A maker of gas adsorption analyzers, which measure the surface area and pore size of powders, needs an integrated gas manifold with valves. Today's tubing between gas bottles, pump, gauges and cold sample tubes takes hours to assemble, and every joint is a possible leak.

The manifold serves eight front lines. Any of them may be set up as a gas supply, metered by a hand setting, or as a sample that opens fully to a closed measuring volume. A ninth line, to a low-range gauge, must shut off separately. Pumping needs a fast path and a hand-set slow one, so that powder is not blown about. The analyzer's computer switches all shut-off valves. The valves' electrical parts must be replaceable without breaking vacuum, and worn valves without removing the manifold.

All nine lines are 3.18 mm tube. Pump and main gauge have KF16 flanges (ISO 2861). The manifold sits on a flat shelf, which will be cut and drilled for M5 screws to suit. A 3 × 20 mm Pt100 probe must sit close to the measured gas, but outside it. Each driver output gives 24 V for 20 ms, then 5 V. Gases are dry nitrogen, helium, krypton, hydrogen, carbon monoxide, carbon dioxide and methane.

| Subject | Target or limit |
|---|---|
| Volume | 200 a year |
| Size, without mating parts and leads | 320 × 155 × 75 mm high |
| Mass | 6 kg at most |
| Shut valves | hold 1.33 bar (the gauge's full scale) against vacuum, either way, without power |
| Base pressure in measuring volume, after 70 °C bake-out | 2 × 10⁻⁵ mbar |
| Metered filling | adjustable from 5 to 30 mbar/s |
| Heat in a valve held open | 0.5 W at most |
| Supply, eight valves held and one switching | 15 W at most |
| Surroundings | 10 to 40 °C; valves also work during bake-out |
| Side load at each flange face | 100 N |
| Manufacturing cost | €4,000 |

---

**What eight interchangeable lines demand**

A line that may be either supply or sample needs two shut-off valves with a short channel between them. The first opens the port to the channel. From there, gas either passes a metering needle or goes straight through the second valve into the measuring volume. That makes 16 valves and eight needles.

Four more valves serve the whole manifold: one admits metered gas, one isolates the low-range gauge, one pumps fast, and one pumps slowly through a ninth needle. The total is 20 valves and nine needles. All valves close without current, so the measuring volume can be read with every coil off and no coil heating the gas.

**One drilled block, two rows of valves**

Separate valves joined by tube would need 40 tube joints at the valves alone, which is the fault that the brief wants removed. Twenty bought valves would also have to cost under €200 each merely to stay inside the target, with nothing left for the body. I therefore make the valves as screw-in cartridges in one drilled block.

At a 24 mm pitch, 16 valves in one row would be 15 × 24 + 19 = 379 mm long, over the limit. Two rows of eight fit a block of 210 × 95 × 30 mm. Two rows of ten would also fit, but lengthen the block by about 30 mm and add up to 0.7 kg. Instead, the four service valves lie on the ends and rear, where the gauge and pump lines run straight out of the end valves' seats.

The needles stand between the rows, in a trough 14 mm deep. Their chambers then lie directly across the channels.

**Fitting the galleries into 30 mm**

The gallery of the measuring volume runs past all eight rear valves. Long-tube conductance is 12.1 d³/L in l/s, with centimetres: 6 mm bore over 190 mm gives 0.14 l/s, while 4 mm gives 0.04. An 8 mm bore on the same axis would leave only 0.5 mm of wall to the trough; 6 mm leaves 1.5.

A gallery on a level of its own, between the valve pockets and the channels, would make the block about 5 mm thicker. That adds 0.6 kg, takes most of the mass and height still free, and needs eight more drillings to the ring rooms. So the gallery runs beside the valves, its axis 7 mm from theirs, and cuts 1.5 mm into each valve's ring room. The 3.5 mm channels lie below, and the 2.5 mm metered gallery lowest, with 1.2 mm of wall between them.

The block is 316L. Aluminium would save over 2 kg, but the limit does not demand it, and threads and seal floors that are opened in service would wear sooner. Milling, gun drilling and tapping suit 200 a year, and serve the cost target better than a bonded stack of plates. Ten hidden drillings are closed by laser-welded discs. The eight channels get screw plugs, so that they can be flushed.

**A valve with no sliding seal**

A 430 steel plunger slides inside a thin 316L guide tube that is closed by a welded core. The coil sits outside in air, so it comes off without breaking vacuum. The lapped seat belongs to the cartridge: a scratch costs one small part, not the block.

The orifice is 2.4 mm and the stroke 0.6 mm, a quarter of the orifice, so the opening round its edge equals its area. A 4 mm orifice would pump faster, but needs a 1 mm stroke, and the magnet would have to pull across a gap two thirds longer.

Gas at 1.33 bar over the whole 2.8 mm crown lifts with 0.133 × 6.2 = 0.8 N. The spring is pressed 4.4 mm at 0.74 N/mm and gives 3.3 N, four times as much. On the crown's 1.6 mm² that is 2 MPa, carried by an FKM tip. Each seat is pressed in against a gauge, which takes up the tolerances of the stroke.

**A coil sized by two power limits**

One coil pulling at 24 V while eight hold at 5 V draws (576 + 8 × 25)/R. The 15 W limit asks for at least 52 ohm, and the 0.5 W limit for 50. I wind 1,700 turns of 0.15 mm wire: about 68 m, or 67 ohm.

The pull is estimated at 8.7 N cold and 6.4 N at 70 °C. The worst load is 4.1 N, when gas presses the plunger onto its seat. Once it is open, 5 V should hold it with 6.5 N or more, also an estimate, against the spring's 3.7 N. Can, cap and pole washer are 430 steel and close the magnetic circuit. Epoxy fills the can and leads the heat out.

**Metering with a flat, not a cone**

At three turns the needle must pass a gap of about 0.002 mm². Round a 2 mm tapered pin, that area would be a clearance of 0.3 µm, which cannot be turned or kept centred. Instead, a ground 2.02 mm pin is tight in a 2.00 mm PCTFE jet, and gas passes only along a flat that slopes 1 in 100.

The thread has a 0.5 mm pitch and gives eight turns. The first is shut, and the last draws the pin clear for purging. One reamed bore in the bonnet guides the needle and centres the jet.

**One sealing rule for cartridges, flanges and plugs**

Valves, needles, flanges and plugs stop metal to metal on the floor of their pocket. An O-ring of 1 mm cord there is squeezed to 0.75 mm. The threads lie on the air side and all have a 0.75 mm pitch.

The KF16 necks are 10 mm outside and 7.5 inside. A 100 N side load acts 17.5 mm from the neck's root: 1,750 N·mm on a section modulus of 67 mm³ is 26 MPa.

**Making and buying**

Turned parts come from round bar, hexagon bar or tube in stock sizes. Only the bobbin, at 4,000 a year, earns an injection mould; the seal tips are compression moulded. O-rings, ferrules, set screws and the Pt100 probe are bought.

**Order of assembly**

Discs are welded in, then the block is electropolished and cleaned. Plugs and flanges follow, then the needle cartridges. Each valve's core is welded to its tube before any rubber goes in. Spring, plunger and seat follow, and the cartridge is leak tested on the bench before it enters the block. Port fittings and probe come next, then a helium test. The potted coils slide on last, each locked by one set screw.

**Check against the brief**

- Functions and interfaces: met. There are nine tube ports, two KF16 flanges, ten 5.8 mm holes for the M5 screws, and a dry probe hole 2.4 mm from the measuring gallery.
- Gases: met. Dry, and at no more than 1.33 bar and 70 °C, none of the seven attacks the stainless steels, FKM or PCTFE that they touch.
- Volume: met by choice of process; only two pieces need moulds.
- Size: met, 284 × 138 × 67 mm over valves and port nuts, where 320 × 155 × 75 is allowed.
- Mass: met by calculation. Block 3.4 kg, 20 valves at 70 g, and 0.35 kg for the rest make about 5.2 kg, under the limit of 6.
- Shut valves: the force is met four times over; seat leakage is to be tested.
- Base pressure: to be tested. An estimated 7 × 10⁻⁷ mbar l/s through the seals, over 0.08 l/s, gives 9 × 10⁻⁶ mbar.
- Metered filling: to be tested. The estimate is 4 mbar/s at three turns and 40 at six.
- Heat while held: met, 0.39 W at 10 °C, where resistance is lowest.
- Supply: met, 12.1 W at 10 °C.
- Surroundings and bake-out: to be tested, as the hot pull and the hold at 5 V are estimates.
- Side load: met, 26 MPa in the neck. At the foot's seat it adds 3,750/77 = 49 MPa, less than the 110 MPa or so from tightening to 12 Nm, so the seat stays closed.
- Service: met. One set screw frees a coil, and each cartridge unscrews from outside.
- Cost: not costed. The block's machining, the 29 cartridges, the bought parts and the assembly have to be priced against the €4,000 before release. Cartridges made in-house, stock sizes and a drilled block with one thread pitch serve it.

I accept some weak spots. The small orifices and channels leave only about 0.02 l/s from a sample port, so pressure there stays several times higher than in the measuring gallery. FKM seals also need the bake-out to reach base pressure. A coil does not bear 24 V for long, so a driver that fails to drop to 5 V can burn it. That one cannot stay, with hydrogen in the block, so safety against a failed driver is missed: before release, each coil needs a slow fuse that passes the 20 ms pull but opens before the coil overheats, and the valves must be tested with it at 70 °C. Its rating and its place in the leads have still to be worked out. It must carry the 78 mA that holds a valve at 10 °C, yet open at the 0.3 A or less that 24 V drives through a coil of 80 ohm at 70 °C, and its own resistance weakens both pull and hold. The model still lacks these fuses. The shelf must end at the block's rear face, because the KF clamps reach below the underside. The leads have no clip on the manifold and rely on the analyzer's loom.

design.py (build123d, millimetres) builds the pieces and their assembly, and ends with product, the parts list, where each made piece names the folder of its shop programs. Its other words: bodies: what moves as one, the first standing still; joins: how the copies of a body hold; joints: a tree, each at 0 in the pose drawn; stops: copies that meet at the end of a range; springs: their two ends; order: each copy with the way it comes from, and how far; show: about six seconds of the product at work; part_of: the larger machine; yearly: how many are made in a year; spec: the ratings, loads, sizes and flows of such a product; harnesses: wires and cables with their ends, holds and runs, cut to length.

FILE: design.py
"""Central gas manifold of a gas adsorption analyzer: a drilled block, 20 solenoid cartridges and 9 metering cartridges."""
from math import radians, tan

from build123d import *


# Block
LENGTH, WIDTH, HEIGHT, CORNER_R, EDGE_R = 210, 95, 30, 3, 1
CHANNELS, PITCH, TROUGH_Y, ROW_OFFSET = 8, 24, -5, 24
FIELD_L, FIELD_W, FIELD_R, SINK, SPOT_D = 194, 68, 10, 1, 21  # every valve stands SINK under its face
TROUGH_W, TROUGH_DEPTH, TROUGH_R = 25, 14, 3.5
BOLT_D, BOLT_Y = 5.8, 42.5  # clearance for M5, ISO 273; the chassis ends at the rear face, to leave room for the KF clamps
END_VALVE_Y, TOP_PORT_X, TOP_PORT_Y, SIDE_Z, PORT_Z, CROSS_Z = 28, -81, 37.5, 15, 21, 7
GALLERY_D, CHANNEL_D, METERED_D, SUMP_D, OVERRUN = 6, 3.5, 2.5, 9, 0.4
GRAZE, DOSING_Z, METERED_Z, SUMP_X = 7, 18.5, 2.8, 92.8  # a gallery GRAZE off a valve's axis opens into its ring room
GUN, POINT = 7.8, 0.3  # passages over GUN diameters deep are gun drilled, and end in a point POINT diameters long
WELL_D, WELL_DEPTH = 19, 12  # socket room round the rear needle
PROBE_D, PROBE_L, PROBE_HOLE, PROBE_DEPTH = 3, 20, 3.2, 17

# Everything screws into the block at one fine pitch, on five turns or more; a plain pilot stays clear of the tap's lead.
# Every thread lies on the air side of its seal, and is fitted with PFPE grease unless it is plated or locked
FINE, PILOT_L, RELIEF_L, UNDERCUT, TAP_SHORT, TAP_STOCK, BREAK = 0.75, 1.9, 1.3, 1, 1.2, 0.7, 0.3
CORD, GLAND, GROOVE_W = 1, 0.75, 1.3  # O-rings are squeezed 25%
RING_UNDER, STRETCH = 4, 0.3  # a foot's O-ring is so much smaller than its thread, and clings to its nose
CONE = tan(radians(30))  # lead-ins, ferrule seats and hexagon chamfers

# Solenoid cartridge, from the face that it stands on
CAN_D, CAN_WALL, CAN_H, CAP_H, CAP_R = 19.05, 1, 31, 7, 1.5  # 3/4 inch tube
LABEL_T, LABEL_H, LABEL_ARC = 0.1, 20.5, 348
SKIRT_GAP = 0.3  # keeps the can's heat off the block
FOOT_D, POCKET, FOOT_HEX, FOOT_HEX_H = 16, 6, 12, 2.5  # tightened to 4 Nm
ROOM_D, ROOM_DEPTH, LEAD_IN, SOCKET_DEPTH, REAM_STOCK = 11, 12.5, 0.4, 16, 0.2  # ring room and the seat's socket
CAGE_D, CAGE_END, WINDOW_D, WINDOW_Z = 8.6, -12, 3, -8
ORIFICE, CROWN_D, CROWN_H, SEAT_Z, STROKE = 2.4, 2.8, 1.2, -8.3, 0.6
SEAT_L, SEAT_TIGHT, SEAT_LAND_D, SEAT_LIP, THROAT_D, ORIFICE_L = 7.1, 0.03, 6.85, 0.7, 4, 1.8
SLEEVE_D, SLEEVE_BORE, SLEEVE_TOP = 8, 7, 19
CORE_H, CORE_SPIGOT_D, WELD_LAP, POLE_D, POLE_L = 17, 6.97, 0.5, 6.7, 3
CAP_SPIGOT_D, CAP_SPIGOT_L, CAP_BORE, CAP_ROOF = 16.95, 1.5, 8.1, 1.5
SCREW_D, SCREW_L, SCREW_PITCH, SCREW_KEY, SCREW_Z, WAIST_D, WAIST_L = 3, 5, 0.5, 1.5, 33.5, 7, 3.2
PLUNGER_D, NECK_D, NECK_L, VENT_D, VENT_Z, SPRING_HOLE, SPRING_DEPTH, POLE_EDGE = 6.9, 6, 5, 1.5, 3.8, 3, 8, 0.1
TIP_D, TIP_H, TIP_RIM_D, TIP_RIM_H = 3.8, 2.2, 4.4, 1.3
SPRING_D, SPRING_WIRE, SPRING_COILS, SPRING_FREE = 2.8, 0.35, 12, 13  # 3.3 N shut, which is 2 MPa on the crown; 3.7 N open
WASHER_D, WASHER_T, COIL_BORE = 16.8, 4.76, 8.3
CHEEK_D, CHEEK, BARREL_D, WINDING_D, DRAFT = 15.8, 1, 10.2, 15.4, 0.6
# The coil is wound for the analyzer's spike-and-hold driver: 24 V for 20 ms pulls with 8.7 N (6.4 N at 70 C),
# and 5 V then holds with 6.5 N or more, on 0.4 W.
COIL_TURNS, COIL_WIRE, HOLD_AMPS = 1700, 0.15, 0.075  # 67 ohm, in 15 layers
OUTLET_D, OUTLET_R, LEAD_HOLE, LEAD_Z = 3, 10, 1.8, 8.9
LEAD_L, LEAD_OUT, PROBE_LEAD_L = 17, 13.5, 8  # only the start of each 300 mm lead is drawn

# Metering cartridge, from the face that it stands on
HEX, BONNET_HEX, HEX_TOP, BONNET_D, BONNET_TOP = 11.11, 12.7, 6, 8, 14  # 7/16 and 1/2 inch hexagon bar
NUT_H, STEM_D, STEM_TOP, GRIP_D, GRIP_H = 7.5, 2.8, 27.5, 3.5, 6.5
NUT_DEPTH, NUT_HOLE = 6, 3.8  # the nut passes over the grip, and the needle then screws out with its O-ring
BONNET_FOOT, BONNET_NECK, BONNET_BORE, BORE_TOP, INLET_Z, CHAMBER_D, CHAMBER = 12, 4.8, 3.5, 2, -7.2, 7, 11
SPINDLE_D, SPINDLE_PITCH, SPINDLE_L, SPINDLE_ROOT, NEEDLE_DOWN, NEEDLE_UP = 5, 0.5, 6, 4.35, 2, 2
PISTON_D, PISTON_LIP, SHANK_D, SHANK_L = 3.45, 1, 2.6, 2
JET_D, JET_NOSE, JET_RIM_D, JET_RIM_H, JET_TOP, JET_FLOAT = 2, 3.65, 6, 0.8, -8.2, 0.05
# The pin is tight in its soft jet, so gas passes only along its tapered flat: 3 Torr/s at 3 turns, 30 Torr/s at 6.
# The first turn is shut, and the eighth draws the pin clear for purging.
PIN_D, PIN_L, SHUT_L, FLAT_SLOPE = 2.02, 3.5, 0.5, 1 / 100
PEG_D, PEG_L, PEG_TIGHT = 2, 4, 0.02  # knurled

# Ports, flanges and plugs
PORT_D, PORT_DEPTH, TUBE_BORE, TUBE_STOP, PORT_BORE = 8, 6.5, 3.3, 10, 2.4  # compression fitting for 1/8 inch tube
CONE_D, MAKE_UP, FERRULE_D, FERRULE_TIP, FERRULE_BORE = 5.3, 1, 5, 3.6, 3.2  # the nut has MAKE_UP left to travel
PORT_RELIEF = 0.9  # narrow, to leave five turns behind a pilot that clears the tap's lead when the nut is made up
KF_D, KF_RIM, KF_ANGLE, KF_RECESS_D, KF_RECESS_H = 30, 3, 15, 17.2, 2.5  # KF16, ISO 2861
KF_REACH, KF_NECK, KF_HEX, KF_COLLAR_D, KF_HEX_TOP = 23, 10, 15, 17, 5.5
FLANGE_FOOT, FLANGE_DEPTH, KF_BORE = 14, 14.5, 7.5  # tightened to 12 Nm with thread lock
PLUG_HEAD_D, PLUG_SLOT_L, PLUG_SLOT_W, SLOT_ANGLES = 12, 8, 1.6, (-45, 55, 0, 20, -20, 65, -65, -75)
PLUG_D, PLUG_DEPTH, PLUG_HEAD_H, PLUG_SLOT_H = 10, 11, 2, 1.5
DISC_D, DISC_T, DISC_PLAY = {METERED_D: 3.5, GALLERY_D: 10, SUMP_D: 10}, 1, 0.03  # the welded disc for each drilling

XS = [(i - (CHANNELS - 1) / 2) * PITCH for i in range(CHANNELS)]
FRONT_ROW, REAR_ROW = TROUGH_Y - ROW_OFFSET, TROUGH_Y + ROW_OFFSET
GAUGE_X, PUMP_X, DOSING_Y, ROOM_IN = XS[2], XS[-3], REAR_ROW - GRAZE, SINK + (POCKET + ROOM_DEPTH) / 2
LINK_X, SLOW_Y, CHAMBER_Y = ROOM_IN - LENGTH / 2, WIDTH / 2 - ROOM_IN, WIDTH / 2 - WELL_DEPTH - (POCKET + CHAMBER) / 2
BOLTS = [(x + PITCH / 2, -BOLT_Y) for x in XS[:-1]] + [(x + PITCH / 2, BOLT_Y) for x in XS[2::2]]
POLE_Z, BOBBIN_Z, CAN_BORE = SLEEVE_TOP - POLE_L, FOOT_HEX_H + WASHER_T, CAN_D - 2 * CAN_WALL
PLUNGER_L, SPRING_L, LABEL_Z, BOBBIN_L = POLE_Z - STROKE - SEAT_Z, SPRING_DEPTH + STROKE, CAN_H - LABEL_H, CAN_H - CAP_SPIGOT_L - BOBBIN_Z
TOP, BOTTOM, FRONT, REAR, LEFT, RIGHT = (0, 0, 1), (0, 0, -1), (0, -1, 0), (0, 1, 0), (-1, 0, 0), (1, 0, 0)
UP, DOWN = (Align.CENTER, Align.CENTER, Align.MIN), (Align.CENTER, Align.CENTER, Align.MAX)


def on(side, u, v, sunk=0, x_dir=None):
    """A place on a side of the block, z outward; u and v are the two coordinates that run along that side."""
    origin = {TOP: (u, v, HEIGHT), BOTTOM: (u, v, 0), FRONT: (u, -WIDTH / 2, v), REAR: (u, WIDTH / 2, v),
              LEFT: (-LENGTH / 2, u, v), RIGHT: (LENGTH / 2, u, v)}[side]
    return Plane(origin, x_dir=x_dir, z_dir=side).offset(-sunk)


# Valves 1-8 open a port to its channel, and 9-16 open that channel to the dosing gallery. The needle of a gas port bleeds
# its channel into the metered gallery; that of a sample port is seated. Valve 17 admits the metered gas, 18 isolates the
# low-range gauge's port, 19 pumps slowly through needle 9 and 20 pumps fast. The dosing volume lies between valves 9-20,
# so no coil is on while it is read; a small dose is charged high and trimmed through 19. The leads leave along each place's x.
VALVES = [on(TOP, x, y, SINK, (1, 1, 0)) for y in (FRONT_ROW, REAR_ROW) for x in XS] + [
    on(side, u, SIDE_Z, SINK, (2, 0, -1) if side == REAR else (0, 2, -1))
    for side, u in ((LEFT, END_VALVE_Y), (REAR, XS[0]), (REAR, XS[-1]), (RIGHT, END_VALVE_Y))]
NEEDLES = [on(TOP, x, TROUGH_Y, TROUGH_DEPTH) for x in XS] + [on(REAR, 0, SIDE_Z, WELL_DEPTH)]
PORTS = [on(FRONT, x, PORT_Z, x_dir=RIGHT) for x in XS] + [on(TOP, TOP_PORT_X, TOP_PORT_Y)]
FLANGES = [on(REAR, x, SIDE_Z) for x in (GAUGE_X, PUMP_X)]
PLUGS = [on(FRONT, x, CROSS_Z, x_dir=Vector(RIGHT).rotate(Axis.Y, -angle)) for x, angle in zip(XS, SLOT_ANGLES)]
PROBE = on(TOP, -PITCH, REAR_ROW, SINK, REAR)  # beside the middle of the dosing volume


def drilling(mouth, d, to):
    """(mouth, diameter, depth) of a passage that runs just past the coordinate of the one that it meets."""
    return mouth, d, mouth.origin.dot(mouth.z_dir) - to * sum(mouth.z_dir) + OVERRUN


# Passages drilled through a pocket
PASSAGES = [
    *[drilling(port, PORT_BORE, FRONT_ROW - CAGE_D / 2) for port in PORTS[:-1]],  # port to front valve
    *[drilling(on(TOP, x, y), CHANNEL_D, CROSS_Z) for y in (FRONT_ROW, REAR_ROW) for x in XS],  # both valves to the channel
    *[drilling(plug, CHANNEL_D, REAR_ROW) for plug in PLUGS],  # channels
    *[drilling(on(TOP, x, TROUGH_Y), METERED_D, METERED_Z) for x in XS],  # needle to metered gallery
    drilling(on(REAR, 0, SIDE_Z), METERED_D, DOSING_Y),  # dosing gallery to needle 9
    drilling(PORTS[-1], PORT_BORE, SIDE_Z),  # valve 18 to the top port
    drilling(on(LEFT, END_VALVE_Y, SIDE_Z), GALLERY_D, GAUGE_X),  # gauge line, from the seats of valves 17 and 18
    drilling(on(RIGHT, END_VALVE_Y, SIDE_Z), GALLERY_D, PUMP_X),  # pump line, from the seats of valves 20 and 19
    *[drilling(flange, KF_BORE, END_VALVE_Y) for flange in FLANGES],
]
# Passages whose mouths are welded shut
WELDED = [
    drilling(on(RIGHT, DOSING_Y, DOSING_Z), GALLERY_D, XS[0] - GALLERY_D / 2),  # dosing gallery
    drilling(on(REAR, XS[1] - GRAZE + OVERRUN, DOSING_Z), GALLERY_D, DOSING_Y),  # from there to the gauge line
    drilling(on(BOTTOM, SUMP_X, REAR_ROW), SUMP_D, PORT_Z),  # and to valve 20
    drilling(on(RIGHT, TROUGH_Y, METERED_Z), METERED_D, LINK_X),  # metered gallery
    drilling(on(REAR, LINK_X, METERED_Z), METERED_D, TROUGH_Y), drilling(on(BOTTOM, LINK_X, END_VALVE_Y), METERED_D, SIDE_Z),  # on to valve 17
    drilling(on(BOTTOM, 0, CHAMBER_Y), METERED_D, SIDE_Z), drilling(on(REAR, 0, METERED_Z), METERED_D, CHAMBER_Y),  # from needle 9
    drilling(on(RIGHT, SLOW_Y, METERED_Z), METERED_D, 0), drilling(on(BOTTOM, XS[-1], SLOW_Y), METERED_D, SIDE_Z),  # on to valve 19
]
DISC_SEATS = [(mouth, DISC_D[d], DISC_T) for mouth, d, _ in WELDED]
LARGE_DISCS, SMALL_DISCS = ([mouth for mouth, d, _ in DISC_SEATS if d == DISC_D[size]] for size in (GALLERY_D, METERED_D))


def thread(d, start, end, under=UNDERCUT):
    """Outline of a male thread, chamfered to its root at both ends."""
    return [(d - under, start), (d, start + under / 2), (d, end - under / 2), (d - under, end)]


def foot(d, depth, end=0):
    """Outline of a threaded foot: its nose stops on the pocket's floor and carries the O-ring, so the thread stays in air."""
    nose = d - RING_UNDER + STRETCH
    return [(nose, -depth), (nose, GLAND - depth), (d - UNDERCUT, GLAND - depth), *thread(d, PILOT_L - depth, end)]


def collar(d, start, end, edge=BREAK):
    """Outline of a plain diameter with both edges broken."""
    return thread(d, start, end, 2 * edge)


def groove(land, bore_d, start):
    """Outline of the groove for an O-ring that seals in a bore."""
    return [(land, start), (bore_d - 2 * GLAND, start), (bore_d - 2 * GLAND, start + GROOVE_W), (land, start + GROOVE_W)]


def cone_l(d):
    """How far a ferrule's seat runs from its mouth to this diameter."""
    return (CONE_D - d) / 2 / CONE


# Outlines of the turned pieces: (diameter, z), rising
TUBE_LINE = [(CAGE_D, CAGE_END), (CAGE_D, -POCKET), *foot(FOOT_D, POCKET), (FOOT_D - UNDERCUT, FOOT_HEX_H), (SLEEVE_D, FOOT_HEX_H), (SLEEVE_D, SLEEVE_TOP)]
SEAT_GROOVE, WAIST_Z = SEAT_LIP - SEAT_L, SCREW_Z - SLEEVE_TOP - WAIST_L / 2
SEAT_LINE = [*collar(SEAT_LAND_D, -SEAT_L, 0)[:2], *groove(SEAT_LAND_D, SLEEVE_BORE, SEAT_GROOVE), (SEAT_LAND_D, CAGE_END - SEAT_Z - BREAK),
             (SLEEVE_BORE + SEAT_TIGHT, CAGE_END - SEAT_Z), *collar(SLEEVE_BORE + SEAT_TIGHT, 0, -CROWN_H)[2:], (THROAT_D, -CROWN_H), (CROWN_D, 0)]
CORE_LINE = [(POLE_D, -POLE_L), (POLE_D, -WELD_LAP - BREAK), (CORE_SPIGOT_D, -WELD_LAP), (CORE_SPIGOT_D, 0), (SLEEVE_D, 0), (SLEEVE_D, WAIST_Z),
             (WAIST_D, WAIST_Z), (WAIST_D, WAIST_Z + WAIST_L), (SLEEVE_D, WAIST_Z + WAIST_L), *collar(SLEEVE_D, 0, CORE_H)[2:]]
PLUNGER_LINE = [(NECK_D, 0), (NECK_D, NECK_L), (PLUNGER_D, NECK_L + BREAK), *collar(PLUNGER_D, 0, PLUNGER_L, POLE_EDGE)[2:]]
CAP_LINE = [(CAP_SPIGOT_D, -CAP_SPIGOT_L), (CAP_SPIGOT_D, 0), (CAN_D, 0), (CAN_D, CAP_H)]
RIM = CHEEK - (CHEEK_D - BARREL_D) / 2 * tan(radians(2 * DRAFT))
BONNET_END = GLAND + JET_RIM_H - CHAMBER
STUD_LINE = [(BONNET_NECK, BONNET_END), (BONNET_NECK, -POCKET), *foot(BONNET_FOOT, POCKET), (BONNET_FOOT - UNDERCUT, RELIEF_L)]
GLAND_LINE = [(BONNET_D - UNDERCUT, HEX_TOP), *thread(BONNET_D, HEX_TOP + RELIEF_L, BONNET_TOP - PILOT_L), (BONNET_D - UNDERCUT, BONNET_TOP)]
JET_LINE = [(JET_NOSE, JET_FLOAT - CHAMBER), (JET_NOSE, GLAND - CHAMBER), (JET_RIM_D, GLAND - CHAMBER), (JET_RIM_D, BONNET_END),
            (PISTON_D, BONNET_END), (PISTON_D, JET_TOP)]
SEATING_Z, SHOULDER_Z = JET_TOP + NEEDLE_DOWN, BONNET_TOP - NEEDLE_UP
PIN_Z, PISTON_Z, STEM_GROOVE = SEATING_Z - PIN_L, SEATING_Z + SHANK_L, SEATING_Z + SHANK_L + PISTON_LIP
FLAT = Plane((PIN_D / 2, 0, SEATING_Z - SHUT_L), x_dir=REAR, z_dir=(1, 0, -FLAT_SLOPE))
PIN_LINE = [*collar(PIN_D, PIN_Z, 0)[:2], (PIN_D, SEATING_Z), (SHANK_D, SEATING_Z + BREAK), (SHANK_D, PISTON_Z), *collar(PISTON_D, PISTON_Z, 0)[:2]]
SPINDLE_LINE = [(PISTON_D, SHOULDER_Z - SPINDLE_L), *thread(SPINDLE_D, SHOULDER_Z - SPINDLE_L, SHOULDER_Z, SPINDLE_D - SPINDLE_ROOT)]
STEM_LINE = [(STEM_D, SHOULDER_Z), (STEM_D, STEM_TOP)]
PEG_LINE = [(PEG_D + PEG_TIGHT, STEM_TOP), *collar(PEG_D + PEG_TIGHT, STEM_TOP, STEM_TOP + PEG_L)[2:]]
PORT_THREAD = (MAKE_UP + PILOT_L - PORT_DEPTH, RELIEF_L - PORT_RELIEF)
PORT_LINE = [(PORT_D - UNDERCUT, MAKE_UP - PORT_DEPTH), *thread(PORT_D, *PORT_THREAD), (PORT_D - UNDERCUT, RELIEF_L)]
FERRULE_LINE = [(d, end * (MAKE_UP / 2 + cone_l(d))) for d, end in ((FERRULE_TIP, -1), (FERRULE_D, -1), (FERRULE_D, 1), (FERRULE_TIP, 1))]
KF_BACK = KF_REACH - KF_RIM - (KF_D - KF_NECK) / 2 * tan(radians(KF_ANGLE))
FLANGE_LINE = [*foot(FLANGE_FOOT, FLANGE_DEPTH), (FLANGE_FOOT - UNDERCUT, RELIEF_L), *collar(KF_COLLAR_D, RELIEF_L, KF_HEX_TOP),
               (KF_NECK, KF_HEX_TOP), (KF_NECK, KF_BACK), (KF_D, KF_REACH - KF_RIM), (KF_D, KF_REACH)]
PLUG_LINE = [*foot(PLUG_D, PLUG_DEPTH, -PLUG_HEAD_H - RELIEF_L), (PLUG_D - UNDERCUT, -PLUG_HEAD_H), *collar(PLUG_HEAD_D, -PLUG_HEAD_H, 0)]
GRIP_LINE = collar(GRIP_D, 0, GRIP_H)


def section(line):
    """The half section between an outline and the z axis."""
    with BuildSketch(Plane.XZ) as sketch:
        Polygon((0, line[0][1]), *[(d / 2, z) for d, z in line], (0, line[-1][1]), align=None)
    return sketch.sketch


def flats(across, z):
    """What is cut away round a hexagon."""
    with BuildSketch(Plane.XY.offset(z)) as sketch:
        Circle(across)
        RegularPolygon(across / 2, 6, major_radius=False, mode=Mode.SUBTRACT)
    return sketch.sketch


def hex_line(across, start, end):
    """Outline that chamfers the corners of hexagon bar."""
    land = across - BREAK
    over = land + 2 * UNDERCUT / CONE
    return [(land, start), (over, start + UNDERCUT), (over, end - UNDERCUT), (land, end)]


def hexagon(across, start, end):
    """Starts the piece being built with a length of chamfered hexagon bar."""
    revolve(section(hex_line(across, start, end)), Axis.Z)
    extrude(flats(across, start), end - start, mode=Mode.SUBTRACT)


def bore(d, start, end):
    """Cuts a round hole along the z axis of the piece being built."""
    with Locations((0, 0, start)):
        Cylinder(d / 2, end - start, align=UP, mode=Mode.SUBTRACT)


def radial(r, z):
    """A place on a round piece's +x side, looking outward."""
    return Plane((r, 0, z), z_dir=RIGHT)


def tapped(d, depth):
    """Outline of a flat-floored hole with a fine thread."""
    return [(d - TAP_STOCK, -depth), (d - TAP_STOCK, TAP_SHORT - depth), (d, TAP_SHORT - depth), (d, SINK)]


def drilled(d, depth):
    """What a drill takes out."""
    with BuildPart() as hole:
        with BuildSketch(Plane.XZ):
            Polygon((0, -depth - (POINT * d if depth > GUN * d else 0)), (d / 2, -depth), (d / 2, 0), (0, 0), align=None)
        revolve(axis=Axis.Z)
    return hole.part


def make_block():
    pocket = [(SLEEVE_BORE - REAM_STOCK, -SOCKET_DEPTH - 1), (SLEEVE_BORE - REAM_STOCK, -SOCKET_DEPTH), (SLEEVE_BORE, -SOCKET_DEPTH),
              (SLEEVE_BORE, -ROOM_DEPTH - LEAD_IN / CONE), (SLEEVE_BORE + 2 * LEAD_IN, -ROOM_DEPTH), (ROOM_D, -ROOM_DEPTH), (ROOM_D, -POCKET)]
    chamber = [(CHAMBER_D, -CHAMBER), (CHAMBER_D, -POCKET)]
    port = [(TUBE_BORE, -TUBE_STOP), (TUBE_BORE, -PORT_DEPTH - cone_l(TUBE_BORE)), (CONE_D, -PORT_DEPTH)]
    seats = [(places, revolve(section(line), Axis.Z)) for places, line in (
        (VALVES, pocket + tapped(FOOT_D, POCKET)), (NEEDLES, chamber + tapped(BONNET_FOOT, POCKET)), (PORTS, port + tapped(PORT_D, PORT_DEPTH)),
        (FLANGES, tapped(FLANGE_FOOT, FLANGE_DEPTH)), (PLUGS, tapped(PLUG_D, PLUG_DEPTH)))]
    with BuildPart() as block:
        with BuildSketch():
            RectangleRounded(LENGTH, WIDTH, CORNER_R)
        extrude(amount=HEIGHT)
        fillet(block.edges().group_by(Axis.Z)[-1], EDGE_R)
        for width, radius, depth in ((FIELD_W, FIELD_R, SINK), (TROUGH_W, TROUGH_R, TROUGH_DEPTH)):
            with BuildSketch(on(TOP, 0, TROUGH_Y)):
                RectangleRounded(FIELD_L, width, radius)
            extrude(amount=-depth, mode=Mode.SUBTRACT)
        with Locations(*VALVES[2 * CHANNELS:]):
            Cylinder(SPOT_D / 2, SINK, align=UP, mode=Mode.SUBTRACT)
        with Locations(NEEDLES[-1]):
            Cylinder(WELL_D / 2, WELL_DEPTH, align=UP, mode=Mode.SUBTRACT)
        with Locations(*PLUGS):
            Hole((PLUG_HEAD_D + BREAK) / 2, PLUG_HEAD_H + BREAK)
        for places, seat in seats:
            with Locations(*places):
                add(seat, mode=Mode.SUBTRACT)
        with Locations(*BOLTS):
            Hole(BOLT_D / 2)
        for holes in (PASSAGES, WELDED, [*DISC_SEATS, (PROBE, PROBE_HOLE, PROBE_DEPTH)]):
            add([mouth.location * drilled(d, depth) for mouth, d, depth in holes], mode=Mode.SUBTRACT)
    return block.part


def make_guide_tube():
    with BuildPart() as tube:
        revolve(section(TUBE_LINE), Axis.Z)
        extrude(flats(FOOT_HEX, 0), FOOT_HEX_H, mode=Mode.SUBTRACT)
        Hole(SLEEVE_BORE / 2)
        with Locations(*[Plane((0, 0, WINDOW_Z), z_dir=way) for way in (RIGHT, REAR)]):
            Hole(WINDOW_D / 2)
    return tube.part


def make_valve_seat():  # pressed in against a gauge until the stroke is right within 0.03; it shuts the plunger in
    with BuildPart() as seat:
        revolve(section(SEAT_LINE), Axis.Z)
        bore(THROAT_D, -SEAT_L, -ORIFICE_L)
        Hole(ORIFICE / 2)
    return seat.part


def make_fixed_core():  # the weld melts the whole of its short spigot, and leaves no crevice
    with BuildPart() as core:
        revolve(section(CORE_LINE), Axis.Z)
    return core.part


def make_plunger():
    with BuildPart() as plunger:
        revolve(section(PLUNGER_LINE), Axis.Z)
        bore(TIP_D, 0, TIP_H)
        bore(TIP_RIM_D, TIP_H - TIP_RIM_H, TIP_H)
        bore(SPRING_HOLE, PLUNGER_L - SPRING_DEPTH, PLUNGER_L)
        Hole(VENT_D / 2)  # with the cross hole, vents the rooms behind the tip and above the plunger
        with Locations(radial(0, VENT_Z)):
            Hole(VENT_D / 2)
    return plunger.part


def make_seal_tip():
    with BuildPart() as tip:
        Cylinder(TIP_D / 2, TIP_H, align=UP)
        with Locations((0, 0, TIP_H)):
            Cylinder(TIP_RIM_D / 2, TIP_RIM_H, align=DOWN)
    return tip.part


def ring(outside, inside, height):
    with BuildPart() as piece:
        Cylinder(outside / 2, height, align=UP)
        Hole(inside / 2)
    return piece.part


def make_return_spring():
    return ring(SPRING_D, SPRING_D - 2 * SPRING_WIRE, SPRING_L)


def make_pole_washer():
    return ring(WASHER_D, COIL_BORE, WASHER_T)


def make_winding():
    return ring(WINDING_D, BARREL_D, BOBBIN_L - 2 * CHEEK)


def make_bobbin():
    mouth = COIL_BORE + BOBBIN_L * tan(radians(DRAFT))
    with BuildPart() as bobbin:
        revolve(section([(CHEEK_D, 0), (CHEEK_D, RIM), (BARREL_D, CHEEK), (BARREL_D, BOBBIN_L - CHEEK),
                         (CHEEK_D, BOBBIN_L - RIM), (CHEEK_D, BOBBIN_L)]), Axis.Z)
        revolve(section([(mouth, 0), (COIL_BORE, BOBBIN_L / 2), (mouth, BOBBIN_L)]), Axis.Z, mode=Mode.SUBTRACT)
    return bobbin.part


def make_potting():  # insulates the winding, leads its heat to the can, and grips the etched leads and their joints
    with BuildPart() as potting:
        Cylinder(CAN_BORE / 2, BOBBIN_L, align=UP)
        with Locations(radial(OUTLET_R, LEAD_Z - BOBBIN_Z)):
            Cylinder(OUTLET_D / 2, OUTLET_R, align=DOWN)
            Hole(LEAD_HOLE / 2, OUTLET_R)
        revolve(section([(CHEEK_D, 0), (CHEEK_D, CHEEK), (WINDING_D, CHEEK), (WINDING_D, BOBBIN_L - CHEEK),
                         (CHEEK_D, BOBBIN_L - CHEEK), (CHEEK_D, BOBBIN_L)]), Axis.Z, mode=Mode.SUBTRACT)
    return potting.part


def make_can():
    with BuildPart() as can:
        Cylinder(CAN_D / 2, CAN_H - SKIRT_GAP, align=UP)
        Hole(CAN_BORE / 2)
        with Locations(radial(OUTLET_R, LEAD_Z - SKIRT_GAP)):
            Hole(OUTLET_D / 2, OUTLET_R)  # lead outlet
    return can.part


def make_cap():
    with BuildPart() as cap:
        revolve(section(CAP_LINE), Axis.Z)
        fillet(cap.edges().filter_by(GeomType.CIRCLE).sort_by(Axis.Z)[-1], CAP_R)
        bore(CAP_BORE, -CAP_SPIGOT_L, CAP_H - CAP_ROOF)  # slips over the fixed core and closes the flux path
        with Locations(radial(CAN_D / 2, SCREW_Z - CAN_H)):
            Hole(SCREW_D / 2, CAN_D / 2)  # a set screw in the core's waist locks the coil
    return cap.part


def make_set_screw():
    with BuildPart() as screw:
        Cylinder(SCREW_D / 2, SCREW_L, align=DOWN)
        chamfer(screw.edges().sort_by(Axis.Z)[0], BREAK)
        with BuildSketch():
            RegularPolygon(SCREW_KEY / 2, 6, major_radius=False)
        extrude(amount=-2, mode=Mode.SUBTRACT)
    return screw.part


def make_label():
    """The blank wrap-round rating label; its ends stop short of each other."""
    with BuildPart() as label:
        with BuildSketch(Plane.XZ):
            with Locations((CAN_D / 2, 0)):
                Rectangle(LABEL_T, LABEL_H, align=Align.MIN)
        revolve(axis=Axis.Z, revolution_arc=LABEL_ARC)
    return label.part


def make_bonnet():
    with BuildPart() as bonnet:
        hexagon(BONNET_HEX, RELIEF_L, HEX_TOP)
        revolve(section(STUD_LINE + GLAND_LINE), Axis.Z)
        bore(SPINDLE_D - SPINDLE_PITCH, BORE_TOP, BONNET_TOP)
        bore(SPINDLE_D, BORE_TOP + TAP_SHORT, BONNET_TOP)
        with Locations((0, 0, BORE_TOP)):  # one reamed bore seals and guides the needle, below its thread, and centres the jet
            CounterSinkHole(BONNET_BORE / 2, BONNET_BORE / 2 + LEAD_IN, counter_sink_angle=60)
        with Locations(radial(0, INLET_Z)):
            Hole(VENT_D / 2)
    return bonnet.part


def make_jet():  # rides on the pin for fitting; its O-ring then holds it up against the bonnet
    with BuildPart() as jet:
        revolve(section(JET_LINE), Axis.Z)
        bore(JET_D, -CHAMBER, JET_TOP)
    return jet.part


def make_packing_nut():  # stops the needle's shoulder; nipped to 0.5 Nm, so it comes off before the bonnet, which has 3 Nm
    with BuildPart() as nut:
        hexagon(HEX, 0, NUT_H)
        bore(BONNET_D - TAP_STOCK, 0, NUT_DEPTH)
        bore(BONNET_D, 0, NUT_DEPTH - TAP_SHORT)
        Hole(NUT_HOLE / 2)
    return nut.part


def make_needle():
    with BuildPart() as needle:
        revolve(section(PIN_LINE + groove(PISTON_D, BONNET_BORE, STEM_GROOVE) + SPINDLE_LINE + STEM_LINE + PEG_LINE), Axis.Z)
        with Locations(FLAT * Pos(Y=BREAK)):
            Box(PIN_D, PIN_L, BREAK, align=(Align.CENTER, Align.MAX, Align.MIN), mode=Mode.SUBTRACT)  # metering flat
    return needle.part


def make_needle_grip():  # finely knurled
    with BuildPart() as grip:
        revolve(section(GRIP_LINE), Axis.Z)
        bore(PEG_D, 0, PEG_L + 1)
    return grip.part


def make_port_nut():  # swages the ferrule onto the tube; silver plated against galling
    with BuildPart() as nut:
        hexagon(HEX, RELIEF_L, HEX_TOP)
        revolve(section(PORT_LINE), Axis.Z)
        with Locations(Plane((0, 0, MAKE_UP - PORT_DEPTH), z_dir=BOTTOM)):
            CounterSinkHole(TUBE_BORE / 2, CONE_D / 2, counter_sink_angle=60)
    return nut.part


def make_ferrule():
    with BuildPart() as ferrule:
        revolve(section(FERRULE_LINE), Axis.Z)
        Hole(FERRULE_BORE / 2)
    return ferrule.part


def make_flange_stub():
    with BuildPart() as flange:
        revolve(section(FLANGE_LINE), Axis.Z)
        extrude(flats(KF_HEX, 0), KF_HEX_TOP, mode=Mode.SUBTRACT)
        with Locations((0, 0, KF_REACH)):
            CounterBoreHole(KF_BORE / 2, KF_RECESS_D / 2, KF_RECESS_H)
    return flange.part


def make_plug():
    with BuildPart() as plug:
        revolve(section(PLUG_LINE), Axis.Z)
        with BuildSketch():
            SlotOverall(PLUG_SLOT_L, PLUG_SLOT_W)
        extrude(amount=-PLUG_SLOT_H, mode=Mode.SUBTRACT)
    return plug.part


def disc(passage):
    with BuildPart() as piece:
        Cylinder((DISC_D[passage] - DISC_PLAY) / 2, DISC_T, align=DOWN)
    return piece.part


def make_large_disc():
    return disc(GALLERY_D)


def make_small_disc():
    return disc(METERED_D)


def make_probe():
    with BuildPart() as probe:
        Cylinder(PROBE_D / 2, PROBE_L, align=UP)
    return probe.part


def make_o_ring(name):
    with BuildPart() as o_ring:
        Torus((O_RINGS[name] + CORD) / 2, CORD / 2)
    return o_ring.part


def copies(piece, places, z=0, then=Location()):
    return [place.offset(z).location * then * piece for place in places]


O_RINGS = {"Foot": FOOT_D - RING_UNDER, "Bonnet": BONNET_FOOT - RING_UNDER, "Flange": FLANGE_FOOT - RING_UNDER, "Plug": PLUG_D - RING_UNDER,
           "Seat": SLEEVE_BORE - 2 * GLAND, "Stem": BONNET_BORE - 2 * GLAND, "Jet": JET_NOSE - STRETCH / 2}  # their bores

if __name__ == "__main__":
    assembly = Compound(children=[
        Location() * make_block(),  # Block-1
        *copies(make_large_disc(), LARGE_DISCS),  # Large disc
        *copies(make_small_disc(), SMALL_DISCS),  # Small disc
        *copies(make_guide_tube(), VALVES),  # Guide tube
        *copies(make_fixed_core(), VALVES, SLEEVE_TOP),  # Fixed core
        *copies(make_plunger(), VALVES, SEAT_Z),  # Plunger
        *copies(make_seal_tip(), VALVES, SEAT_Z),  # Seal tip
        *copies(make_return_spring(), VALVES, POLE_Z - SPRING_L),  # Return spring
        *copies(make_valve_seat(), VALVES, SEAT_Z),  # Valve seat
        *copies(make_o_ring("Seat"), VALVES, SEAT_Z + SEAT_GROOVE + GROOVE_W / 2),  # Seat O-ring
        *copies(make_o_ring("Foot"), VALVES, GLAND / 2 - POCKET),  # Foot O-ring
        *copies(make_pole_washer(), VALVES, FOOT_HEX_H),  # Pole washer
        *copies(make_bobbin(), VALVES, BOBBIN_Z),  # Bobbin
        *copies(make_winding(), VALVES, BOBBIN_Z + CHEEK),  # Winding
        *copies(make_potting(), VALVES, BOBBIN_Z),  # Potting
        *copies(make_can(), VALVES, SKIRT_GAP),  # Can
        *copies(make_label(), VALVES, LABEL_Z),  # Label
        *copies(make_cap(), VALVES, CAN_H),  # Cap
        *copies(make_set_screw(), VALVES, SCREW_Z, radial(WAIST_D / 2 + SCREW_L, 0).location),  # Set screw
        *copies(make_bonnet(), NEEDLES),  # Bonnet
        *copies(make_o_ring("Bonnet"), NEEDLES, GLAND / 2 - POCKET),  # Bonnet O-ring
        *copies(make_jet(), NEEDLES),  # Jet
        *copies(make_o_ring("Jet"), NEEDLES, GLAND / 2 - CHAMBER),  # Jet O-ring
        *copies(make_needle(), NEEDLES),  # Needle
        *copies(make_o_ring("Stem"), NEEDLES, STEM_GROOVE + GROOVE_W / 2),  # Stem O-ring
        *copies(make_packing_nut(), NEEDLES, BONNET_TOP - NUT_DEPTH),  # Packing nut
        *copies(make_needle_grip(), NEEDLES, STEM_TOP),  # Needle grip
        *copies(make_port_nut(), PORTS),  # Port nut
        *copies(make_ferrule(), PORTS, MAKE_UP / 2 - PORT_DEPTH),  # Ferrule
        *copies(make_flange_stub(), FLANGES),  # Flange stub
        *copies(make_o_ring("Flange"), FLANGES, GLAND / 2 - FLANGE_DEPTH),  # Flange O-ring
        *copies(make_plug(), PLUGS),  # Plug
        *copies(make_o_ring("Plug"), PLUGS, GLAND / 2 - PLUG_DEPTH),  # Plug O-ring
        PROBE.offset(-PROBE_DEPTH).location * make_probe(),  # Temperature probe-1
    ])


def point(place, z, x=0):
    return list(place.from_local_coords((x, 0, z)))


def made(name, material, finish="polished stainless steel", **more):
    return {name: {"folder": name.lower().replace(" ", "_"), "material": material, "finish": finish, **more}}


def planned(male, d, start, end, pitch=FINE, place=Plane.XY):
    return {"male": male, "d": d, "pitch": pitch, "from": point(place, start), "to": point(place, end)}


def put(name, way=None, travel=55):
    return {"put": [name], "from": list(way), "travel": travel} if way else {"put": [name]}


def wire_end(by, at, out, **more):
    return {"by": by, "at": at, "out": list(out), "pitch": 0.8, **more}


def leads(name, unit, board, run, nets, amps, **more):
    """Flying leads, which go on to the analyzer's driver board."""
    return {"name": name, "ends": {"unit": unit, "board": board}, "runs": [["unit", *run, "board"]], **more,
            "wires": [[net, f"unit.{pin}", f"board.{pin}", f"AWG28 PTFE {colour}", amps] for pin, (net, colour) in enumerate(nets.items(), 1)]}


def valve_entries(n, place):
    tube, core, plunger, tip, spring, seat, inner, outer, washer, bobbin, winding, potting, can, label, cap, screw = (f"{name}-{n}" for name in (
        "Guide tube", "Fixed core", "Plunger", "Seal tip", "Return spring", "Valve seat", "Seat O-ring", "Foot O-ring",
        "Pole washer", "Bobbin", "Winding", "Potting", "Can", "Label", "Cap", "Set screw"))
    name, out = f"valve {n}", place.z_dir
    return {
        "bodies": [(name, [plunger, tip])],
        "joins": [[core, tube, "weld"], [seat, tube, "press"], [tip, plunger, "snap"], [label, can, "glue"],  # laser weld, flush all round
                  [cap, can, "glue"], [winding, bobbin, "glue"], *[[potting, piece, "glue"] for piece in (winding, can, washer)]],
        "joints": [{"name": name, "type": "slide", "on": "block", "moves": name, "at": point(place, 0), "axis": list(out), "range": [0, STROKE]}],
        "stops": [{"joint": name, "at": 0, "between": [tip, seat]}, {"joint": name, "at": STROKE, "between": [plunger, core]}],
        "springs": [{"copy": spring, "from": [name, point(place, POLE_Z - SPRING_L)], "to": ["block", point(place, POLE_Z)]}],
        "harnesses": [leads(f"Coil {n}", wire_end("solder", point(place, LEAD_Z, WINDING_D / 2 - 1), place.x_dir, on=winding),
                            wire_end("open", point(place, CAN_H - CAP_H, LEAD_OUT), -out), [OUTLET_R - WINDING_D / 2, "outlet", LEAD_L],
                            {"V+": "blue", f"V{n}": "black"}, HOLD_AMPS, after=f"@spool {n}",
                            holds={"outlet": {"by": "glue", "on": potting, "after": potting, "at": point(place, LEAD_Z, OUTLET_R), "along": list(place.x_dir)}})],
        "order": [{"group": f"plunger {n}", "steps": [put(plunger), put(tip, -out)]},
                  {"group": f"cartridge {n}", "steps": [put(tube), put(core, out), *[put(piece, -out) for piece in (spring, f"@plunger {n}", seat, outer, inner)]]},
                  put(f"@cartridge {n}", out)],  # each cartridge is helium tested on the bench first
        "coil order": [{"group": f"spool {n}", "steps": [put(bobbin), {"put": [winding], "in_place": "wound"}]},
                       {"group": f"coil {n}", "steps": [put(can), put(cap, out), put(f"@spool {n}", -out),
                                                        {"put": [potting], "in_place": "poured"},  # under vacuum, on a mandrel that lines up the bores
                                                        put(washer, -out), put(label, out)]},  # the label is wrapped on, not slid
                       put(f"@coil {n}", out), put(screw, place.x_dir, 2 * SCREW_L)]}


def needle_entries(n, place):
    bonnet, outer, jet, inner, needle, packing, nut, grip = (f"{name}-{n}" for name in (
        "Bonnet", "Bonnet O-ring", "Jet", "Jet O-ring", "Needle", "Stem O-ring", "Packing nut", "Needle grip"))
    name, out = f"needle {n}", place.z_dir
    return {
        "bodies": [(name, [needle, grip, packing])],
        "joins": [[grip, needle, "press"]],
        "joints": [{"name": name, "type": "screw", "on": "block", "moves": name, "at": point(place, 0), "axis": list(out),
                    "pitch": SPINDLE_PITCH, "range": [SHUT, WIDE], "holds_by": [packing, bonnet]}],
        "stops": [{"joint": name, "at": SHUT, "between": [needle, jet]}, {"joint": name, "at": WIDE, "between": [needle, nut]}],
        "order": [{"group": f"stem {n}", "steps": [put(needle), put(grip, out), put(packing, -out)]},
                  {"group": name, "steps": [put(bonnet), put(f"@stem {n}", out), put(nut, out), put(outer, -out), put(jet, -out), put(inner, -out)]},
                  put(f"@{name}", out)]}


def fitted(places, *pieces):
    """The steps that put these pieces, in turn, into each of their places."""
    return [put(f"{piece}-{n}", place.z_dir) for n, place in enumerate(places, 1) for piece in pieces]


def gathered(key):
    return [entry for unit in UNITS for entry in unit.get(key, [])]


def switch(lift=(), drop=()):
    return {"move": {f"valve {n}": STROKE if n in lift else 0 for n in (*lift, *drop)}, "seconds": 0.4}


def flow(source, sink, valves, needle=None):
    """Gas passes while all these valves are lifted, and stops when the first one drops."""
    lifted = {f"valve {n}": STROKE for n in valves} | ({f"needle {needle}": WIDE} if needle else {})
    return {"of": "nitrogen", "bar": 1.33, "in": point(source, 2), "out": point(sink, 2), "open": lifted, "shut": lifted | {f"valve {valves[0]}": 0}}


SHUT, WIDE = -360 * NEEDLE_DOWN / SPINDLE_PITCH, 360 * NEEDLE_UP / SPINDLE_PITCH
UNITS = [needle_entries(n, place) for n, place in enumerate(NEEDLES, 1)] + [valve_entries(n, place) for n, place in enumerate(VALVES, 1)]
DISCS = fitted(LARGE_DISCS, "Large disc") + fitted(SMALL_DISCS, "Small disc")
STAINLESS, MAGNETIC = "stainless steel 316L", "stainless steel 430"  # the 430 bar is low in sulphur, and magnetically annealed

product = {
    "name": "Integrated gas manifold with valves",
    "yearly": 200,
    "part_of": "gas adsorption analyzer",
    "pieces": {
        **made("Block", STAINLESS, "stainless steel", threads=[
            planned(False, d, TAP_SHORT - depth, 0, place=place) for places, d, depth in (
                (VALVES, FOOT_D, POCKET), (NEEDLES, BONNET_FOOT, POCKET), (PORTS, PORT_D, PORT_DEPTH),
                (FLANGES, FLANGE_FOOT, FLANGE_DEPTH), (PLUGS, PLUG_D, PLUG_DEPTH)) for place in places]),
        **made("Large disc", STAINLESS, "stainless steel"),
        **made("Small disc", STAINLESS, "stainless steel"),
        **made("Guide tube", STAINLESS, threads=[planned(True, FOOT_D, PILOT_L - POCKET, 0)]),
        **made("Fixed core", MAGNETIC),
        **made("Plunger", MAGNETIC),
        **made("Seal tip", "rubber FKM", "black rubber"),
        **made("Return spring", "stainless steel 304", "stainless steel"),  # hard-drawn spring wire
        **made("Valve seat", STAINLESS),
        **made("Pole washer", MAGNETIC, "stainless steel"),
        **made("Bobbin", "PBT-GF30", "black plastic"),
        **made("Winding", "copper winding", "copper"),
        **made("Potting", "cast epoxy", "black plastic"),
        **made("Can", MAGNETIC),
        **made("Label", "PET", "white plastic"),
        **made("Cap", MAGNETIC, threads=[planned(False, SCREW_D, CAP_BORE / 2, CAN_D / 2, SCREW_PITCH, radial(0, SCREW_Z - CAN_H))]),
        **made("Bonnet", STAINLESS, threads=[planned(True, BONNET_FOOT, PILOT_L - POCKET, 0),
                                             planned(True, BONNET_D, HEX_TOP + RELIEF_L, BONNET_TOP - PILOT_L),
                                             planned(False, SPINDLE_D, BORE_TOP + TAP_SHORT, BONNET_TOP, SPINDLE_PITCH)]),
        **made("Jet", "PCTFE", "white plastic"),
        **made("Needle", "stainless steel 17-4PH",  # the bar is bought aged to H1025
               threads=[planned(True, SPINDLE_D, SHOULDER_Z - SPINDLE_L, SHOULDER_Z, SPINDLE_PITCH)]),
        **made("Packing nut", STAINLESS, threads=[planned(False, BONNET_D, 0, NUT_DEPTH - TAP_SHORT)]),
        **made("Needle grip", "aluminium 6061-T6", "#1f78b4 anodised"),
        **made("Port nut", STAINLESS, "#8c8a86 stainless steel", threads=[planned(True, PORT_D, *PORT_THREAD)]),
        **made("Flange stub", "stainless steel 304", threads=[planned(True, FLANGE_FOOT, PILOT_L - FLANGE_DEPTH, 0)]),
        **made("Plug", STAINLESS, "stainless steel", threads=[planned(True, PLUG_D, PILOT_L - PLUG_DEPTH, -PLUG_HEAD_H - RELIEF_L)]),
        **{f"{name} O-ring": {"bought": f"ORING {d:g}x{CORD}", "material": "rubber FKM", "finish": "black rubber"} for name, d in O_RINGS.items()},
        "Set screw": {"bought": f"ISO4026 M{SCREW_D}x{SCREW_L}", "material": "stainless steel 304", "finish": "stainless steel"},  # with thread lock
        "Ferrule": {"bought": "double-cone compression ferrule for 1/8 inch tube", "material": "stainless steel 316", "finish": "stainless steel", "grams": 0.3},
        "Temperature probe": {"bought": "Pt100 temperature probe 3 x 20, class A, with four leads", "material": STAINLESS, "finish": "stainless steel", "grams": 1},
    },
    "bodies": {"block": ["Block-1"], **dict(gathered("bodies"))},
    "joins": [*gathered("joins"), ["Temperature probe-1", "Block-1", "glue"],
              *[[*step["put"], "Block-1", "weld"] for step in DISCS]],  # laser welded through their thickness under argon, and dressed flush
    "joints": gathered("joints"),
    "stops": gathered("stops"),
    "springs": gathered("springs"),
    "harnesses": [*gathered("harnesses"),
                  leads("Probe", wire_end("lead", point(PROBE, PROBE_L - PROBE_DEPTH), TOP, on="Temperature probe-1"),
                        wire_end("open", point(PROBE, PROBE_L - PROBE_DEPTH + PROBE_LEAD_L), BOTTOM), [PROBE_LEAD_L],
                        {"RTD+": "red", "SENSE+": "red", "RTD-": "white", "SENSE-": "white"}, 0.001)],
    "order": [put("Block-1"), *DISCS, *fitted(PLUGS, "Plug O-ring", "Plug"), *fitted(FLANGES, "Flange O-ring", "Flange stub"),
              *gathered("order"), *fitted(PORTS, "Ferrule", "Port nut"), put("Temperature probe-1", TOP), *gathered("coil order")],
    "show": [{"move": {f"needle {n + 1}": SHUT for n in range(len(NEEDLES))}, "seconds": 1.5},  # seat the needles
             {"move": {f"needle {n}": SHUT + 360 * turns for n, turns in ((1, 3), (2, 6), (3, 5), (4, 8), (9, 4))}, "seconds": 1.7},  # set each flow
             switch(lift=[5, 9, 13, 17, 19]), switch(lift=[20], drop=[19]),  # pump down, slowly at first
             switch(drop=[5, 9, 13, 20]), switch(lift=[1]), switch(drop=[1, 17]),  # charge the dosing volume through needle 1
             switch(lift=[5, 13]), switch(drop=[5, 13])],  # dose the sample on port 5
    "spec": {"mates": [["Flange stub-1", "KF16 flange"], ["Flange stub-2", "KF16 flange"],
                       *[[f"Port nut-{n + 1}", "compression fitting 3.18"] for n in range(len(PORTS))]],
             "vacuum": ["Block-1"], "mbar": 1e-5,  # baked: valve 20 draws 0.08 l/s from the dosing gallery, against 7e-7 mbar l/s through the seals
             "bake_c": 70, "bar": 1.33, "range_c": [0, 70], "meets": ["N2", "He", "Kr", "H2", "CO", "CO2", "CH4"],
             "wetted": [f"{name}-1" for name in ("Block", "Large disc", "Small disc", "Guide tube", "Fixed core", "Plunger", "Seal tip", "Return spring",
                                                 "Valve seat", "Bonnet", "Jet", "Needle", "Ferrule", "Flange stub", "Plug", *(f"{name} O-ring" for name in O_RINGS))],
             "volts": 24, "watts": 12,  # one coil pulling in while eight hold
             "flows": [flow(PORTS[0], FLANGES[0], [1, 17], needle=1), flow(PORTS[4], FLANGES[0], [5, 13]), flow(FLANGES[0], PORTS[-1], [18]),
                       flow(FLANGES[0], FLANGES[1], [20]), flow(FLANGES[0], FLANGES[1], [19], needle=9)]},
}
